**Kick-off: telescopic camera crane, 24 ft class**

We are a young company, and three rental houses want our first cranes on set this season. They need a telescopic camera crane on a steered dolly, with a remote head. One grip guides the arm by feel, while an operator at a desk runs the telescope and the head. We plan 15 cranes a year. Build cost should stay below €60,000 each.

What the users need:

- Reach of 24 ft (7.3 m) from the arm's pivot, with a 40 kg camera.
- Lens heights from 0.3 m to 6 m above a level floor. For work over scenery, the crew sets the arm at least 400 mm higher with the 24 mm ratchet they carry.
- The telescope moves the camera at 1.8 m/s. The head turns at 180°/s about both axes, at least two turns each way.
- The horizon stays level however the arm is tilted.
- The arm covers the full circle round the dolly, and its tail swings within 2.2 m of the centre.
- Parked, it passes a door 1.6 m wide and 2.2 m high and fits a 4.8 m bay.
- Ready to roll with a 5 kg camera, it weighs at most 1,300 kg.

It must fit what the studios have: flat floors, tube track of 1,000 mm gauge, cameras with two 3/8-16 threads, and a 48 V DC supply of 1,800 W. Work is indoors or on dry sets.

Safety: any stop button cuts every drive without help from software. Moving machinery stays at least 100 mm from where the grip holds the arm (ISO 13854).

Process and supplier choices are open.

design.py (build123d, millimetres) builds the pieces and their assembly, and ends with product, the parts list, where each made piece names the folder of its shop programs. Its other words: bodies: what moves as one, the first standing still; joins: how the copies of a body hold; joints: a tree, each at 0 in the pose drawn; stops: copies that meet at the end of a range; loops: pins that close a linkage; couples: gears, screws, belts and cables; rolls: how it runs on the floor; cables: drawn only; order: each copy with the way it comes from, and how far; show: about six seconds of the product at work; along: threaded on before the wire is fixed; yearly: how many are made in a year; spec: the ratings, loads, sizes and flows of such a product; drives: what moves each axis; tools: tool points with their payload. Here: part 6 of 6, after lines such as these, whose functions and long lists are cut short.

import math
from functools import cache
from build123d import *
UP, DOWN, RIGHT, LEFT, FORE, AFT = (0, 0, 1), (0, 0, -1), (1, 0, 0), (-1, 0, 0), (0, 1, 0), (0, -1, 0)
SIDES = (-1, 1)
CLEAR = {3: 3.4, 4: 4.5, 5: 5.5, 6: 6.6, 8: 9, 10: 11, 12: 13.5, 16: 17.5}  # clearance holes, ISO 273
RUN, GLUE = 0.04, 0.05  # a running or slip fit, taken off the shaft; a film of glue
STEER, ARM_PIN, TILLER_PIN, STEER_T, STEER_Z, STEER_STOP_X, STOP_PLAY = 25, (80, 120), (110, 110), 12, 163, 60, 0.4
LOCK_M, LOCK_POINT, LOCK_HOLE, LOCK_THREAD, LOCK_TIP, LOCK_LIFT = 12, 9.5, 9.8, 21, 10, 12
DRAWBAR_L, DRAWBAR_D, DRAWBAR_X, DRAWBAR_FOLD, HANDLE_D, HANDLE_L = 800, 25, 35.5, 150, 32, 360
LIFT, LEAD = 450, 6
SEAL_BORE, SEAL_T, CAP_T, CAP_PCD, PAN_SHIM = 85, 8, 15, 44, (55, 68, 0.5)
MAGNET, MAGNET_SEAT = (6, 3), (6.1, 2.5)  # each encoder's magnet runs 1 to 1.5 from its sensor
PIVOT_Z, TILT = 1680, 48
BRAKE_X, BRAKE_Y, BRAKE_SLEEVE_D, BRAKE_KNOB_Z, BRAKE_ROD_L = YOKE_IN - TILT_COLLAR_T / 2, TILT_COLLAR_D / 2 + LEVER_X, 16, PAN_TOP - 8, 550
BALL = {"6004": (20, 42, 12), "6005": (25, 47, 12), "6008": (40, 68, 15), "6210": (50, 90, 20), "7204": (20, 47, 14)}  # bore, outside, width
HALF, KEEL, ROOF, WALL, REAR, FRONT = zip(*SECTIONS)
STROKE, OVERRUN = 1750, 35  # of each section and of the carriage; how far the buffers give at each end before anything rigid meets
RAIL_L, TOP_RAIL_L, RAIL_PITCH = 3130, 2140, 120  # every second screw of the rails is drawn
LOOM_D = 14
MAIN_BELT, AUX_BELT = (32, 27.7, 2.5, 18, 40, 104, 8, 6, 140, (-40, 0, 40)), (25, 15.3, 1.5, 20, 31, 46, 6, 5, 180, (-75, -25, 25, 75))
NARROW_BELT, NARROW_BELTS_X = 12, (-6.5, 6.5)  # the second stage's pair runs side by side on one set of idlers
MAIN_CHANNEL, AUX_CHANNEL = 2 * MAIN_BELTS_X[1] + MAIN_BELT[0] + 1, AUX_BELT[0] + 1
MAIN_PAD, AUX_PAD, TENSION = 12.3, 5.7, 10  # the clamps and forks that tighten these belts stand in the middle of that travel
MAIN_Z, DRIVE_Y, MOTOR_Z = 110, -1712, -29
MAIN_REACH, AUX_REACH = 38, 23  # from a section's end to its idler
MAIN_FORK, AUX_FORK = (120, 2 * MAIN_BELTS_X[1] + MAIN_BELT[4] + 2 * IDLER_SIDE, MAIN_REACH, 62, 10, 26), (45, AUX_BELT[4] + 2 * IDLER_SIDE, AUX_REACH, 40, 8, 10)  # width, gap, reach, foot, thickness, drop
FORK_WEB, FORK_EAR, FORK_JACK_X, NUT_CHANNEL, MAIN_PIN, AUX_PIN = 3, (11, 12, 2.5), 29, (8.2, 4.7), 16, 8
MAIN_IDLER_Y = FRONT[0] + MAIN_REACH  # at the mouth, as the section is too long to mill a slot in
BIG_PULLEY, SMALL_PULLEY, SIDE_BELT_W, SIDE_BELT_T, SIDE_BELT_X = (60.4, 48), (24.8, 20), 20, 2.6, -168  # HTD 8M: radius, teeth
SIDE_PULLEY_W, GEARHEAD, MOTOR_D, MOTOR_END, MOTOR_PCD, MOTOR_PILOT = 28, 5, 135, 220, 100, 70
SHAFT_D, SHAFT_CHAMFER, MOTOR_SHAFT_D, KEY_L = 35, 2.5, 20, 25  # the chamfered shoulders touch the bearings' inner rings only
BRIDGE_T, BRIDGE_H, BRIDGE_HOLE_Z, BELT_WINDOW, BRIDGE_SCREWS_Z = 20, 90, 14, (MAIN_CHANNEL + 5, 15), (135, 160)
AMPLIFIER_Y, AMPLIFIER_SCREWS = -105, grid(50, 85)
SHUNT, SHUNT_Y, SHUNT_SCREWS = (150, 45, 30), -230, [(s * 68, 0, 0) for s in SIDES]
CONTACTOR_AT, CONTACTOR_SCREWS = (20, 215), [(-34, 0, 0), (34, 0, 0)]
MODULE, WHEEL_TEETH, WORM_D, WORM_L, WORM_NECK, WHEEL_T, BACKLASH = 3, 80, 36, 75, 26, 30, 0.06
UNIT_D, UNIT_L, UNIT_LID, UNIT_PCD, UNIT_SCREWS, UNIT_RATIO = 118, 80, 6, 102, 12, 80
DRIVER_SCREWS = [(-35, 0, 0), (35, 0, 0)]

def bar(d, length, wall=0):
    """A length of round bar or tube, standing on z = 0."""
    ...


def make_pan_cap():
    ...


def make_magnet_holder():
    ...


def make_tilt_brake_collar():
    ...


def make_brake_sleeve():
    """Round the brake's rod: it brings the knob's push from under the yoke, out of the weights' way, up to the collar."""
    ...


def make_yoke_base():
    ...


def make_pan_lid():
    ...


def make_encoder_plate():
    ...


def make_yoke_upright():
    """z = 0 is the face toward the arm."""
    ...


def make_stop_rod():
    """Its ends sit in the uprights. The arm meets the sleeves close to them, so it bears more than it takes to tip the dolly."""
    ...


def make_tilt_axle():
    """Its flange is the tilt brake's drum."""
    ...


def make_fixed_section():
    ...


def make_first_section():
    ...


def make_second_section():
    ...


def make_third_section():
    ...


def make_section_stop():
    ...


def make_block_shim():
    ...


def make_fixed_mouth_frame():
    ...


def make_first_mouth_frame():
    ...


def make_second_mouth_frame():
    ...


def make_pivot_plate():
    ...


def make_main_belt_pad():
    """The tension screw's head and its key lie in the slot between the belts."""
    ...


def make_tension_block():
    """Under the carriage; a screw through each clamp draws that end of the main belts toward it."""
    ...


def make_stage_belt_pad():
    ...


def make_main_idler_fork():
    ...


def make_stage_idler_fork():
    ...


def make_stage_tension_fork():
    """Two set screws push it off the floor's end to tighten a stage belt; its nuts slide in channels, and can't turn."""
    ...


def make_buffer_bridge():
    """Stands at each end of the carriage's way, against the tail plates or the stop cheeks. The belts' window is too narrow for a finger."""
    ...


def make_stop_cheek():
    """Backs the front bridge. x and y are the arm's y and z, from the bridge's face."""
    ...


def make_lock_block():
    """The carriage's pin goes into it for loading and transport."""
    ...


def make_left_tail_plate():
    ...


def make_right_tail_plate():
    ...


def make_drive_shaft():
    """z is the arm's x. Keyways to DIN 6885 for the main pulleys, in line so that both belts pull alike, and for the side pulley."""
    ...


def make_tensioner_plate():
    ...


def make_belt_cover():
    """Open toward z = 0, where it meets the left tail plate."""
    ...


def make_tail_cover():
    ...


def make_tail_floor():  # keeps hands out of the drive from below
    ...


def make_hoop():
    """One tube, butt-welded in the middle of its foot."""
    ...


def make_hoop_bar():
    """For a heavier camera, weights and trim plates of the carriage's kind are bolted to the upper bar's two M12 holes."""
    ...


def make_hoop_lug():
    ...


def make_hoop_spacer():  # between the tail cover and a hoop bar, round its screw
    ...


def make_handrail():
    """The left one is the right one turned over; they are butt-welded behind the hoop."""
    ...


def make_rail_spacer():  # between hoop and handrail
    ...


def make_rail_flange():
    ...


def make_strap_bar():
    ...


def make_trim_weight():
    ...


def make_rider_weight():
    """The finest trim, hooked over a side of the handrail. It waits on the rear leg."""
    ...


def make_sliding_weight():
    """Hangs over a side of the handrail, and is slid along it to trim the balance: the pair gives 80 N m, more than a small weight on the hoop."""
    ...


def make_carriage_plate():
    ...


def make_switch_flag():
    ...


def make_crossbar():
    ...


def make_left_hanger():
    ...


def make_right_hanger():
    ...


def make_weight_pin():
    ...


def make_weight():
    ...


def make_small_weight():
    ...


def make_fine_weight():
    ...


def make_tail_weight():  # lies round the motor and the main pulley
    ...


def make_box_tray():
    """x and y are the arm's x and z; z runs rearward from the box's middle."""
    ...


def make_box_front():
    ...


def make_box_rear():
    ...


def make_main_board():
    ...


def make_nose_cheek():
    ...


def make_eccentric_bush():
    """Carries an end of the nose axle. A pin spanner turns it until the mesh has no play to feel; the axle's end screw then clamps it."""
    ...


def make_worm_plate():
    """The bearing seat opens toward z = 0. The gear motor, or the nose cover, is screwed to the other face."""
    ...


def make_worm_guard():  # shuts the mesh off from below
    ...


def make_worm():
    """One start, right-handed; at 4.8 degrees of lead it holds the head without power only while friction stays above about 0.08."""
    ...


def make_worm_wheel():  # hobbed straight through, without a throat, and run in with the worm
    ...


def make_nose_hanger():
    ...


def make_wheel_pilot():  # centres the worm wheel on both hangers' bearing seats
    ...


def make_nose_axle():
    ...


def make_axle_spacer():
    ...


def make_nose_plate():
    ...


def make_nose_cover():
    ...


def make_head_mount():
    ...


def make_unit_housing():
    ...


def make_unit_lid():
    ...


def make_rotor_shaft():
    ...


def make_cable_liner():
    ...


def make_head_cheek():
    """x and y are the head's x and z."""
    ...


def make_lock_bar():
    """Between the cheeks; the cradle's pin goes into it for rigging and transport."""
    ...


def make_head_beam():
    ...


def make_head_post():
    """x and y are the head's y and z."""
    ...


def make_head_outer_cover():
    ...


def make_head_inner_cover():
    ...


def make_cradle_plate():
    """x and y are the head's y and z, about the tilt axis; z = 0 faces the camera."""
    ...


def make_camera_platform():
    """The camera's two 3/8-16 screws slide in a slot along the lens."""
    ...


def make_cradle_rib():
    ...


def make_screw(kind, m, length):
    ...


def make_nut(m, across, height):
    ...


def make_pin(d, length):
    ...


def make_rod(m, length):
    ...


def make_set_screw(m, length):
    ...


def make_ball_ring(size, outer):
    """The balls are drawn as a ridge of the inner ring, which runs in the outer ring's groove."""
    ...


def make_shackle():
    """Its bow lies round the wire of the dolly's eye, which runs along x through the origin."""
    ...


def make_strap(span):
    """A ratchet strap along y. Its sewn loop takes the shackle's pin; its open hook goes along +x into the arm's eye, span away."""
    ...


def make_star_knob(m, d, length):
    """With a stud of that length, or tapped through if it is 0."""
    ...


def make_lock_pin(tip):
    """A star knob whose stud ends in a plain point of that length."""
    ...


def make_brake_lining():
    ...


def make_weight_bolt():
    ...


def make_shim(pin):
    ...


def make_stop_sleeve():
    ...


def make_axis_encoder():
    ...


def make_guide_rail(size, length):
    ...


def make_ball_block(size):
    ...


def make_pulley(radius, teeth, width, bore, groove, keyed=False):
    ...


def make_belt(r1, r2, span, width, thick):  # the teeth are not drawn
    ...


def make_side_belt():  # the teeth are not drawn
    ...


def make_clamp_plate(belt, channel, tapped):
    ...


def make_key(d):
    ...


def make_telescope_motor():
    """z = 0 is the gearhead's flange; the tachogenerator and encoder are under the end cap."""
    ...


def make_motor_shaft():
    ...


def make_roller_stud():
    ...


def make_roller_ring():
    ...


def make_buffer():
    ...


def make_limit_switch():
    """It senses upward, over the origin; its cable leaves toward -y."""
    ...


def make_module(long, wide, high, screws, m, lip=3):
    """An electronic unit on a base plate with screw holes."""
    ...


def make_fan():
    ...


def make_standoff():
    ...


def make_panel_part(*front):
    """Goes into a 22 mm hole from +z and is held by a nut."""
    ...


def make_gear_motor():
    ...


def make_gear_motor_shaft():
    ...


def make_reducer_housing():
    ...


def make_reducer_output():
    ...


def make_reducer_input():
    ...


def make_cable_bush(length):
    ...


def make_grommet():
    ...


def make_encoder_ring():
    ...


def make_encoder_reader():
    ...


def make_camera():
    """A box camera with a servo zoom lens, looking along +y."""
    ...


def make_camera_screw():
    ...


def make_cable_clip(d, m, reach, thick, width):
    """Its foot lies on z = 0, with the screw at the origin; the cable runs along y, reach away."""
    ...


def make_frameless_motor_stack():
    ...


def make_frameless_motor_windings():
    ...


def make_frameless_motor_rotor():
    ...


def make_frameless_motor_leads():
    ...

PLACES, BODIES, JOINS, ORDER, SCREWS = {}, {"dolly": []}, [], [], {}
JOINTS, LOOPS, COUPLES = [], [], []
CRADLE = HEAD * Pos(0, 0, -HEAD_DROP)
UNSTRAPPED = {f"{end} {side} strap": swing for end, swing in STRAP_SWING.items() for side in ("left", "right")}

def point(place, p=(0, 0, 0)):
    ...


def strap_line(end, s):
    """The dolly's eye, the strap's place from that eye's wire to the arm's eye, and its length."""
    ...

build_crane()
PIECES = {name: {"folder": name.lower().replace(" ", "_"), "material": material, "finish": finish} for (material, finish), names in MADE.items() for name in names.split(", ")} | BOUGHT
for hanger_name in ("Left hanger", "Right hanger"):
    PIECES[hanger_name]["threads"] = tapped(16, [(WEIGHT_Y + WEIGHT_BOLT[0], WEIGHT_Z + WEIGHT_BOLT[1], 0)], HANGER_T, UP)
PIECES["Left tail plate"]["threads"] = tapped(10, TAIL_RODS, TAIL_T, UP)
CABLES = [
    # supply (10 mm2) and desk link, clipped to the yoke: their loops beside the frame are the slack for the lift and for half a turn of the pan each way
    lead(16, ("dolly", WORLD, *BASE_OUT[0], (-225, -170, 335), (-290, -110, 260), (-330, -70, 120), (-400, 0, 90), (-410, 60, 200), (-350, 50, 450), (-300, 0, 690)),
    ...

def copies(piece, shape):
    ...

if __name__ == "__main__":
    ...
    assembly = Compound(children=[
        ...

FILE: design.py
        *copies("Pan shim", bar(PAN_SHIM[1], PAN_SHIM[2], (PAN_SHIM[1] - PAN_SHIM[0]) / 2)),  # Pan shim
        *copies("Pan cap", make_pan_cap()),  # Pan cap
        *copies("Magnet holder", make_magnet_holder()),  # Magnet holder
        *copies("Magnet", bar(*MAGNET)),  # Magnet
        *copies("Yoke base", make_yoke_base()),  # Yoke base
        *copies("Pan lid", make_pan_lid()),  # Pan lid
        *copies("Axis encoder", make_axis_encoder()),  # Axis encoder
        *copies("Supply clip", make_cable_clip(16, 6, 20, 1.5, 16)),  # Supply clip
        *copies("Desk clip", make_cable_clip(10, 6, 20, 1.5, 16)),  # Desk clip
        *copies("Third section", make_third_section()),  # Third section
        *copies("Section rail", make_guide_rail(15, RAIL_L)),  # Section rail
        *copies("Section stop", make_section_stop()),  # Section stop
        *copies("Stage belt pad", make_stage_belt_pad()),  # Stage belt pad
        *copies("Stage belt plate", make_clamp_plate(AUX_BELT, AUX_CHANNEL, False)),  # Stage belt plate
        *copies("Second section", make_second_section()),  # Second section
        *copies("Ball block 15", make_ball_block(15)),  # Ball block 15
        *copies("Block shim", make_block_shim()),  # Block shim
        *copies("Stage idler fork", make_stage_idler_fork()),  # Stage idler fork
        *copies("Stage idler", make_pulley(AUX_BELT[1], AUX_BELT[3], AUX_BELT[4], AUX_PIN + RUN, 1.3)),  # Stage idler
        *copies("Shim 8", make_shim(AUX_PIN)),  # Shim 8
        *copies("Idler pin 8x45", make_pin(AUX_PIN, AUX_FORK[0])),  # Idler pin 8x45
        *copies("First section", make_first_section()),  # First section
        *copies("Stage belt nut plate", make_clamp_plate(AUX_BELT, AUX_CHANNEL, True)),  # Stage belt nut plate
        *copies("Main belt pad", make_main_belt_pad()),  # Main belt pad
        *copies("Main belt plate", make_clamp_plate(MAIN_BELT, MAIN_CHANNEL, False)),  # Main belt plate
        *copies("Fixed section", make_fixed_section()),  # Fixed section
        *copies("Fixed mouth frame", make_fixed_mouth_frame()),  # Fixed mouth frame
        *copies("Cable clip", make_cable_clip(LOOM_D, 6, 20, 1.5, 16)),  # Cable clip
        *copies("First mouth frame", make_first_mouth_frame()),  # First mouth frame
        *copies("Second mouth frame", make_second_mouth_frame()),  # Second mouth frame
        *copies("Stage tension fork", make_stage_tension_fork()),  # Stage tension fork
        *copies("Nut M5", make_nut(5, 8, 4.7)),  # Nut M5
        *copies("Set screw M5x20", make_set_screw(5, 20)),  # Set screw M5x20
        *copies("Stage belt", make_belt(AUX_BELT[1], AUX_BELT[1], FRONT[1] - REAR[1] + 2 * AUX_REACH + TENSION / 2, AUX_BELT[0], AUX_BELT[2])),  # Stage belt
        *copies("Narrow stage belt", make_belt(AUX_BELT[1], AUX_BELT[1], FRONT[2] - REAR[2] + 2 * AUX_REACH + TENSION / 2, NARROW_BELT, AUX_BELT[2])),  # Narrow stage belt
        *copies("Carriage rail", make_guide_rail(20, TOP_RAIL_L)),  # Carriage rail
        *copies("Limit switch", make_limit_switch()),  # Limit switch
        *copies("Small cable clip", make_cable_clip(4, 4, 12, 1, 10)),  # Small cable clip
        *copies("Carriage plate", make_carriage_plate()),  # Carriage plate
        *copies("Switch flag", make_switch_flag()),  # Switch flag
        *copies("Tension block", make_tension_block()),  # Tension block
        *copies("Ball block 20", make_ball_block(20)),  # Ball block 20
        *copies("Main belt nut plate", make_clamp_plate(MAIN_BELT, MAIN_CHANNEL, True)),  # Main belt nut plate
        *copies("Crossbar", make_crossbar()),  # Crossbar
        *copies("Lock block", make_lock_block()),  # Lock block
        *copies("Lock pin", make_lock_pin(LOCK_TIP)),  # Lock pin
        *copies("Stop cheek", make_stop_cheek()),  # Stop cheek
        *copies("Buffer bridge", make_buffer_bridge()),  # Buffer bridge
        *copies("Buffer", make_buffer()),  # Buffer
        *copies("Bridge bush", make_cable_bush(BRIDGE_T)),  # Bridge bush
        *copies("Left tail plate", make_left_tail_plate()),  # Left tail plate
        *copies("Telescope motor", make_telescope_motor()),  # Telescope motor
        *copies("Motor shaft", make_motor_shaft()),  # Motor shaft
        *copies("Drive shaft", make_drive_shaft()),  # Drive shaft
        *copies("Main key", make_key(SHAFT_D)),  # Main key
        *copies("Key", make_key(BALL["6005"][0])),  # Key
        *copies("Main pulley", make_pulley(MAIN_BELT[1], MAIN_BELT[3], MAIN_BELT[4], SHAFT_D, 2.5, True)),  # Main pulley
        *copies("Bearing 6005 inner", make_ball_ring("6005", False)),  # Bearing 6005 inner
        *copies("Bearing 6005 outer", make_ball_ring("6005", True)),  # Bearing 6005 outer
        *copies("Tail rod", make_rod(10, 269)),  # Tail rod
        *copies("Tail weight", make_tail_weight()),  # Tail weight
        *copies("Nut M10", make_nut(10, 16, 8.4)),  # Nut M10
        *copies("Right tail plate", make_right_tail_plate()),  # Right tail plate
        *copies("Side pulley", make_pulley(*BIG_PULLEY, SIDE_PULLEY_W, BALL["6005"][0], 2.6, True)),  # Side pulley
        *copies("Motor pulley", make_pulley(*SMALL_PULLEY, SIDE_PULLEY_W, MOTOR_SHAFT_D, 2.6, True)),  # Motor pulley
        *copies("Side belt", make_side_belt()),  # Side belt
        *copies("Tensioner plate", make_tensioner_plate()),  # Tensioner plate
        *copies("Roller stud", make_roller_stud()),  # Roller stud
        *copies("Roller", make_roller_ring()),  # Roller
        *copies("Belt cover", make_belt_cover()),  # Belt cover
        *copies("Main idler fork", make_main_idler_fork()),  # Main idler fork
        *copies("Main idler", make_pulley(MAIN_BELT[1], MAIN_BELT[3], MAIN_BELT[4], MAIN_PIN + RUN, 2.5)),  # Main idler
        *copies("Shim 16", make_shim(MAIN_PIN)),  # Shim 16
        *copies("Idler pin 16x120", make_pin(MAIN_PIN, MAIN_FORK[0])),  # Idler pin 16x120
        *copies("Main belt", make_belt(MAIN_BELT[1], MAIN_BELT[1], MAIN_IDLER_Y - DRIVE_Y, MAIN_BELT[0], MAIN_BELT[2])),  # Main belt
        *copies("Pivot plate", make_pivot_plate()),  # Pivot plate
        *copies("Tilt axle", make_tilt_axle()),  # Tilt axle
        *copies("Yoke upright", make_yoke_upright()),  # Yoke upright
        *copies("Bearing 6210 inner", make_ball_ring("6210", False)),  # Bearing 6210 inner
        *copies("Bearing 6210 outer", make_ball_ring("6210", True)),  # Bearing 6210 outer
        *copies("Tilt brake collar", make_tilt_brake_collar()),  # Tilt brake collar
        *copies("Brake lining", make_brake_lining()),  # Brake lining
        *copies("Brake rod", make_rod(10, BRAKE_ROD_L)),  # Brake rod
        *copies("Brake sleeve", make_brake_sleeve()),  # Brake sleeve
        *copies("Brake knob", make_star_knob(10, 80, 0)),  # Brake knob
        *copies("Encoder plate", make_encoder_plate()),  # Encoder plate
        *copies("Stop rod", make_stop_rod()),  # Stop rod
        *copies("Stop sleeve", make_stop_sleeve()),  # Stop sleeve
        *copies("Box tray", make_box_tray()),  # Box tray
        *copies("Box front", make_box_front()),  # Box front
        *copies("Box rear", make_box_rear()),  # Box rear
        *copies("Servo amplifier", make_module(112, 190, 42, AMPLIFIER_SCREWS, 4, 6)),  # Servo amplifier
        *copies("Shunt regulator", make_module(*SHUNT, SHUNT_SCREWS, 4, 6)),  # Shunt regulator
        *copies("Contactor", make_module(80, 45, 62, CONTACTOR_SCREWS, 4, 8)),  # Contactor
        *copies("Standoff", make_standoff()),  # Standoff
        *copies("Main board", make_main_board()),  # Main board
        *copies("Fan", make_fan()),  # Fan
        *copies("Power switch", make_panel_part((14, 0), (14, 4, 1), (10, 4), (10, 9, 1), (0, 9))),  # Power switch
        *copies("Fuse holder", make_panel_part((14, 0), (14, 4), (11, 4), (11, 16, 1), (0, 16))),  # Fuse holder
        *copies("Loom fuse holder", make_panel_part((14, 0), (14, 4), (11, 4), (11, 16, 1), (0, 16))),  # Loom fuse holder
        *copies("Control fuse holder", make_panel_part((14, 0), (14, 4), (11, 4), (11, 16, 1), (0, 16))),  # Control fuse holder
        *copies("Emergency stop", make_panel_part((15, 0), (15, 10), (9, 10), (9, 18), (20, 18), (20, 30, 4), (0, 30))),  # Emergency stop
        *copies("Star knob M6", make_star_knob(6, 25, 12)),  # Star knob M6
        *copies("Left hanger", make_left_hanger()),  # Left hanger
        *copies("Weight pin", make_weight_pin()),  # Weight pin
        *copies("Weight", make_weight()),  # Weight
        *copies("Small weight", make_small_weight()),  # Small weight
        *copies("Fine weight", make_fine_weight()),  # Fine weight
        *copies("Weight bolt", make_weight_bolt()),  # Weight bolt
        *copies("Weight nut", make_star_knob(16, 63, 0)),  # Weight nut
        *copies("Right hanger", make_right_hanger()),  # Right hanger
        *copies("Tail cover", make_tail_cover()),  # Tail cover
        *copies("Strap bar", make_strap_bar()),  # Strap bar
        *copies("Tail floor", make_tail_floor()),  # Tail floor
        *copies("Grommet", make_grommet()),  # Grommet
        *copies("Trim weight", make_trim_weight()),  # Trim weight
        *copies("Handrail", make_handrail()),  # Handrail
        *copies("Rail flange", make_rail_flange()),  # Rail flange
        *copies("Rail spacer", make_rail_spacer()),  # Rail spacer
        *copies("Sliding weight", make_sliding_weight()),  # Sliding weight
        *copies("Slider knob", make_star_knob(8, 40, 30)),  # Slider knob
        *copies("Rider weight", make_rider_weight()),  # Rider weight
        *copies("Star knob M8", make_star_knob(8, 32, 20)),  # Star knob M8

        *copies("Hoop", make_hoop()),  # Hoop
        *copies("Hoop bar", make_hoop_bar()),  # Hoop bar
        *copies("Hoop lug", make_hoop_lug()),  # Hoop lug
        *copies("Hoop spacer", make_hoop_spacer()),  # Hoop spacer
        *copies("Worm", make_worm()),  # Worm
        *copies("Bearing 7204 inner", make_ball_ring("7204", False)),  # Bearing 7204 inner
        *copies("Bearing 7204 outer", make_ball_ring("7204", True)),  # Bearing 7204 outer
        *copies("Bearing 6004 inner", make_ball_ring("6004", False)),  # Bearing 6004 inner
        *copies("Bearing 6004 outer", make_ball_ring("6004", True)),  # Bearing 6004 outer
        *copies("Worm plate", make_worm_plate()),  # Worm plate
        *copies("Levelling motor", make_gear_motor()),  # Levelling motor
        *copies("Levelling motor shaft", make_gear_motor_shaft()),  # Levelling motor shaft
        *copies("Set screw M5x6", make_set_screw(5, 6)),  # Set screw M5x6
        *copies("Worm guard", make_worm_guard()),  # Worm guard
        *copies("Nose axle", make_nose_axle()),  # Nose axle
        *copies("Axle spacer", make_axle_spacer()),  # Axle spacer
        *copies("Worm wheel", make_worm_wheel()),  # Worm wheel
        *copies("Wheel pilot", make_wheel_pilot()),  # Wheel pilot
        *copies("Nose hanger", make_nose_hanger()),  # Nose hanger
        *copies("Nose plate", make_nose_plate()),  # Nose plate
        *copies("Inclinometer", make_module(44, 22, 12, [(s * 17, 0) for s in SIDES], CLEAR[4])),  # Inclinometer
        *copies("Nose cheek", make_nose_cheek()),  # Nose cheek
        *copies("Eccentric bush", make_eccentric_bush()),  # Eccentric bush
        *copies("Nose cover", make_nose_cover()),  # Nose cover
        *copies("Levelling controller", make_module(108, 66, 28, [(s * 48, 0) for s in SIDES], CLEAR[4])),  # Levelling controller
        *copies("Unit housing", make_unit_housing()),  # Unit housing
        *copies("Stator", make_frameless_motor_stack()),  # Stator
        *copies("Stator windings", make_frameless_motor_windings()),  # Stator windings
        *copies("Stator leads", make_frameless_motor_leads()),  # Stator leads
        *copies("Reducer housing", make_reducer_housing()),  # Reducer housing
        *copies("Reducer output", make_reducer_output()),  # Reducer output
        *copies("Reducer input", make_reducer_input()),  # Reducer input
        *copies("Rotor shaft", make_rotor_shaft()),  # Rotor shaft
        *copies("Rotor", make_frameless_motor_rotor()),  # Rotor
        *copies("Encoder ring", make_encoder_ring()),  # Encoder ring
        *copies("Unit lid", make_unit_lid()),  # Unit lid
        *copies("Cable liner", make_cable_liner()),  # Cable liner
        *copies("Cable bush", make_cable_bush(UNIT_LID + 3)),  # Cable bush
        *copies("Encoder reader", make_encoder_reader()),  # Encoder reader
        *copies("Head mount", make_head_mount()),  # Head mount
        *copies("Head beam", make_head_beam()),  # Head beam
        *copies("Head post", make_head_post()),  # Head post
        *copies("Head driver", make_module(82, 60, 22, DRIVER_SCREWS, CLEAR[4])),  # Head driver
        *copies("Camera converter", make_module(82, 60, 22, DRIVER_SCREWS, CLEAR[4])),  # Camera converter
        *copies("Lock bar", make_lock_bar()),  # Lock bar
        *copies("Head cheek", make_head_cheek()),  # Head cheek
        *copies("Head outer cover", make_head_outer_cover()),  # Head outer cover
        *copies("Head inner cover", make_head_inner_cover()),  # Head inner cover
        *copies("Cradle plate", make_cradle_plate()),  # Cradle plate
        *copies("Camera platform", make_camera_platform()),  # Camera platform
        *copies("Cradle rib", make_cradle_rib()),  # Cradle rib
        *copies("Levelling stud", make_rod(10, 60)),  # Levelling stud
        *copies("Camera", make_camera()),  # Camera
        *copies("Camera screw", make_camera_screw()),  # Camera screw
        *copies("Shackle", make_shackle()),  # Shackle
        *copies("Rear strap", make_strap(strap_line("Rear", 1)[2])),  # Rear strap
        *copies("Front strap", make_strap(strap_line("Front", 1)[2])),  # Front strap
        *copies("Button screw M3x6", make_screw("Button", 3, 6)),  # Button screw M3x6
        *copies("Button screw M3x8", make_screw("Button", 3, 8)),  # Button screw M3x8
        *copies("Button screw M3x14", make_screw("Button", 3, 14)),  # Button screw M3x14
        *copies("Button screw M4x8", make_screw("Button", 4, 8)),  # Button screw M4x8
        *copies("Button screw M4x10", make_screw("Button", 4, 10)),  # Button screw M4x10
        *copies("Button screw M4x12", make_screw("Button", 4, 12)),  # Button screw M4x12
        *copies("Button screw M4x16", make_screw("Button", 4, 16)),  # Button screw M4x16
        *copies("Button screw M5x12", make_screw("Button", 5, 12)),  # Button screw M5x12
        *copies("Button screw M5x20", make_screw("Button", 5, 20)),  # Button screw M5x20
        *copies("Button screw M5x25", make_screw("Button", 5, 25)),  # Button screw M5x25
        *copies("Button screw M6x12", make_screw("Button", 6, 12)),  # Button screw M6x12
        *copies("Button screw M6x18", make_screw("Button", 6, 18)),  # Button screw M6x18
        *copies("Button screw M6x20", make_screw("Button", 6, 20)),  # Button screw M6x20
        *copies("Button screw M6x30", make_screw("Button", 6, 30)),  # Button screw M6x30
        *copies("Button screw M8x20", make_screw("Button", 8, 20)),  # Button screw M8x20
        *copies("Button screw M8x25", make_screw("Button", 8, 25)),  # Button screw M8x25
        *copies("Cap screw M3x20", make_screw("Cap", 3, 20)),  # Cap screw M3x20
        *copies("Cap screw M4x16", make_screw("Cap", 4, 16)),  # Cap screw M4x16
        *copies("Cap screw M4x18", make_screw("Cap", 4, 18)),  # Cap screw M4x18
        *copies("Cap screw M4x20", make_screw("Cap", 4, 20)),  # Cap screw M4x20
        *copies("Cap screw M5x16", make_screw("Cap", 5, 16)),  # Cap screw M5x16
        *copies("Cap screw M5x20", make_screw("Cap", 5, 20)),  # Cap screw M5x20
        *copies("Cap screw M5x25", make_screw("Cap", 5, 25)),  # Cap screw M5x25
        *copies("Cap screw M5x30", make_screw("Cap", 5, 30)),  # Cap screw M5x30
        *copies("Cap screw M5x40", make_screw("Cap", 5, 40)),  # Cap screw M5x40
        *copies("Cap screw M6x25", make_screw("Cap", 6, 25)),  # Cap screw M6x25
        *copies("Cap screw M6x30", make_screw("Cap", 6, 30)),  # Cap screw M6x30
        *copies("Cap screw M6x40", make_screw("Cap", 6, 40)),  # Cap screw M6x40
        *copies("Cap screw M8x12", make_screw("Cap", 8, 12)),  # Cap screw M8x12
        *copies("Cap screw M8x25", make_screw("Cap", 8, 25)),  # Cap screw M8x25
        *copies("Cap screw M8x35", make_screw("Cap", 8, 35)),  # Cap screw M8x35
        *copies("Cap screw M8x45", make_screw("Cap", 8, 45)),  # Cap screw M8x45
        *copies("Cap screw M8x50", make_screw("Cap", 8, 50)),  # Cap screw M8x50
        *copies("Cap screw M8x80", make_screw("Cap", 8, 80)),  # Cap screw M8x80
        *copies("Cap screw M10x40", make_screw("Cap", 10, 40)),  # Cap screw M10x40
        *copies("Cap screw M10x60", make_screw("Cap", 10, 60)),  # Cap screw M10x60
        *copies("Cap screw M10x110", make_screw("Cap", 10, 110)),  # Cap screw M10x110
        *copies("Cap screw M12x30", make_screw("Cap", 12, 30)),  # Cap screw M12x30
        *copies("Cap screw M16x35", make_screw("Cap", 16, 35)),  # Cap screw M16x35
        *copies("Sunk screw M3x16", make_screw("Sunk", 3, 16)),  # Sunk screw M3x16
        *copies("Sunk screw M4x14", make_screw("Sunk", 4, 14)),  # Sunk screw M4x14
        *copies("Sunk screw M4x20", make_screw("Sunk", 4, 20)),  # Sunk screw M4x20
        *copies("Sunk screw M5x12", make_screw("Sunk", 5, 12)),  # Sunk screw M5x12
        *copies("Sunk screw M5x16", make_screw("Sunk", 5, 16)),  # Sunk screw M5x16
        *copies("Sunk screw M5x20", make_screw("Sunk", 5, 20)),  # Sunk screw M5x20
        *copies("Sunk screw M5x25", make_screw("Sunk", 5, 25)),  # Sunk screw M5x25
        *copies("Sunk screw M5x30", make_screw("Sunk", 5, 30)),  # Sunk screw M5x30
        *copies("Sunk screw M6x30", make_screw("Sunk", 6, 30)),  # Sunk screw M6x30
        *copies("Sunk screw M6x35", make_screw("Sunk", 6, 35)),  # Sunk screw M6x35
        *copies("Sunk screw M8x25", make_screw("Sunk", 8, 25)),  # Sunk screw M8x25
        *copies("Sunk screw M8x30", make_screw("Sunk", 8, 30)),  # Sunk screw M8x30
        *copies("Sunk screw M8x40", make_screw("Sunk", 8, 40)),  # Sunk screw M8x40
        *copies("Sunk screw M8x55", make_screw("Sunk", 8, 55)),  # Sunk screw M8x55
        *copies("Sunk screw M8x70", make_screw("Sunk", 8, 70)),  # Sunk screw M8x70
    ])

BELT_RADIUS = MAIN_BELT[3] * 10 / 2 / math.pi  # pitch radius of the main pulley
TELESCOPE_GEARING = GEARHEAD * BIG_PULLEY[1] / SMALL_PULLEY[1]
product = {
    "name": "Telescopic camera crane, 24 ft class",
    "yearly": 15,
    "pieces": PIECES,
    "bodies": BODIES, "joins": JOINS, "joints": JOINTS, "loops": LOOPS, "couples": COUPLES, "order": ORDER, "cables": CABLES,
    "stops": [{"joint": "lift", "at": at, "between": ["Inner column-1", "Key screw-1"]} for at in (0, LIFT)]
             + [{"joint": "tilt", "at": s * TILT, "between": ["Fixed section-1", f"Stop sleeve-{k}"]} for s, k in ((1, 1), (-1, 3))]
             + [{"joint": "telescope", "at": at, "between": ["Carriage plate-1", f"Buffer-{k}"]} for at, k in ((0, 1), (STROKE, 3))]
             + [{"joint": "rear steering", "at": s * STEER, "between": ["Tiller-1", "Steering stop-1"]} for s in SIDES],
    "rolls": {"along": FORE, "wheels": [[f"{name} wheel", f"Tyre-{k + 1}"] for k, name in enumerate(("rear right", "rear left", "front left", "front right"))]},
    "drives": [  # the arm is swung and tilted by hand; the nose goes three times as far and as fast as the telescope joint
        {"joint": "telescope", "by": ["Telescope motor-1", "Motor shaft-1"], "rated": round(3.5 * TELESCOPE_GEARING * 0.9 / BELT_RADIUS * 1000), "peak": 2100, "speed": 600, "brake": True},  # the amplifier's limit is set to what the teeth of one main belt bear
        {"joint": "level", "by": ["Levelling motor-1", "Levelling motor shaft-1"], "rated": 9 * WHEEL_TEETH * 0.5, "peak": 450, "speed": 19},  # the motor has no brake yet, and the worm holds only while friction stays above about 0.08
        {"joint": "head pan", "by": ["Stator-1", "Rotor-1"], "rated": 63, "peak": 137, "speed": 180},
        {"joint": "head tilt", "by": ["Stator-2", "Rotor-2"], "rated": 63, "peak": 137, "speed": 180}],
    "tools": [{"on": "Camera platform-1", "at": point(CRADLE), "payload_kg": 40}],  # with the mount and the head, 67 kg at the nose
    "show": [{"move": UNSTRAPPED, "seconds": 0.6},
             {"move": {"front drawbar": DRAWBAR_FOLD, "tilt": 18, "level": -18, "telescope": 1100, "head tilt": -20}, "seconds": 1.6},
             {"move": {"pan": 35, "telescope": STROKE, "head pan": 60, "lift": 200}, "seconds": 1.5},
             {"move": {"pan": -15, "tilt": -4, "level": 4, "telescope": 700, "head pan": -45, "head tilt": 15, "roll": 400}, "seconds": 1.7},
             {"move": {"pan": 0, "tilt": 0, "level": 0, "telescope": 0, "head pan": 0, "head tilt": 0, "lift": 0, "roll": 0}, "seconds": 1.2}],
    "spec": {"grams": 1090000, "volts": 48, "watts": 1800}}
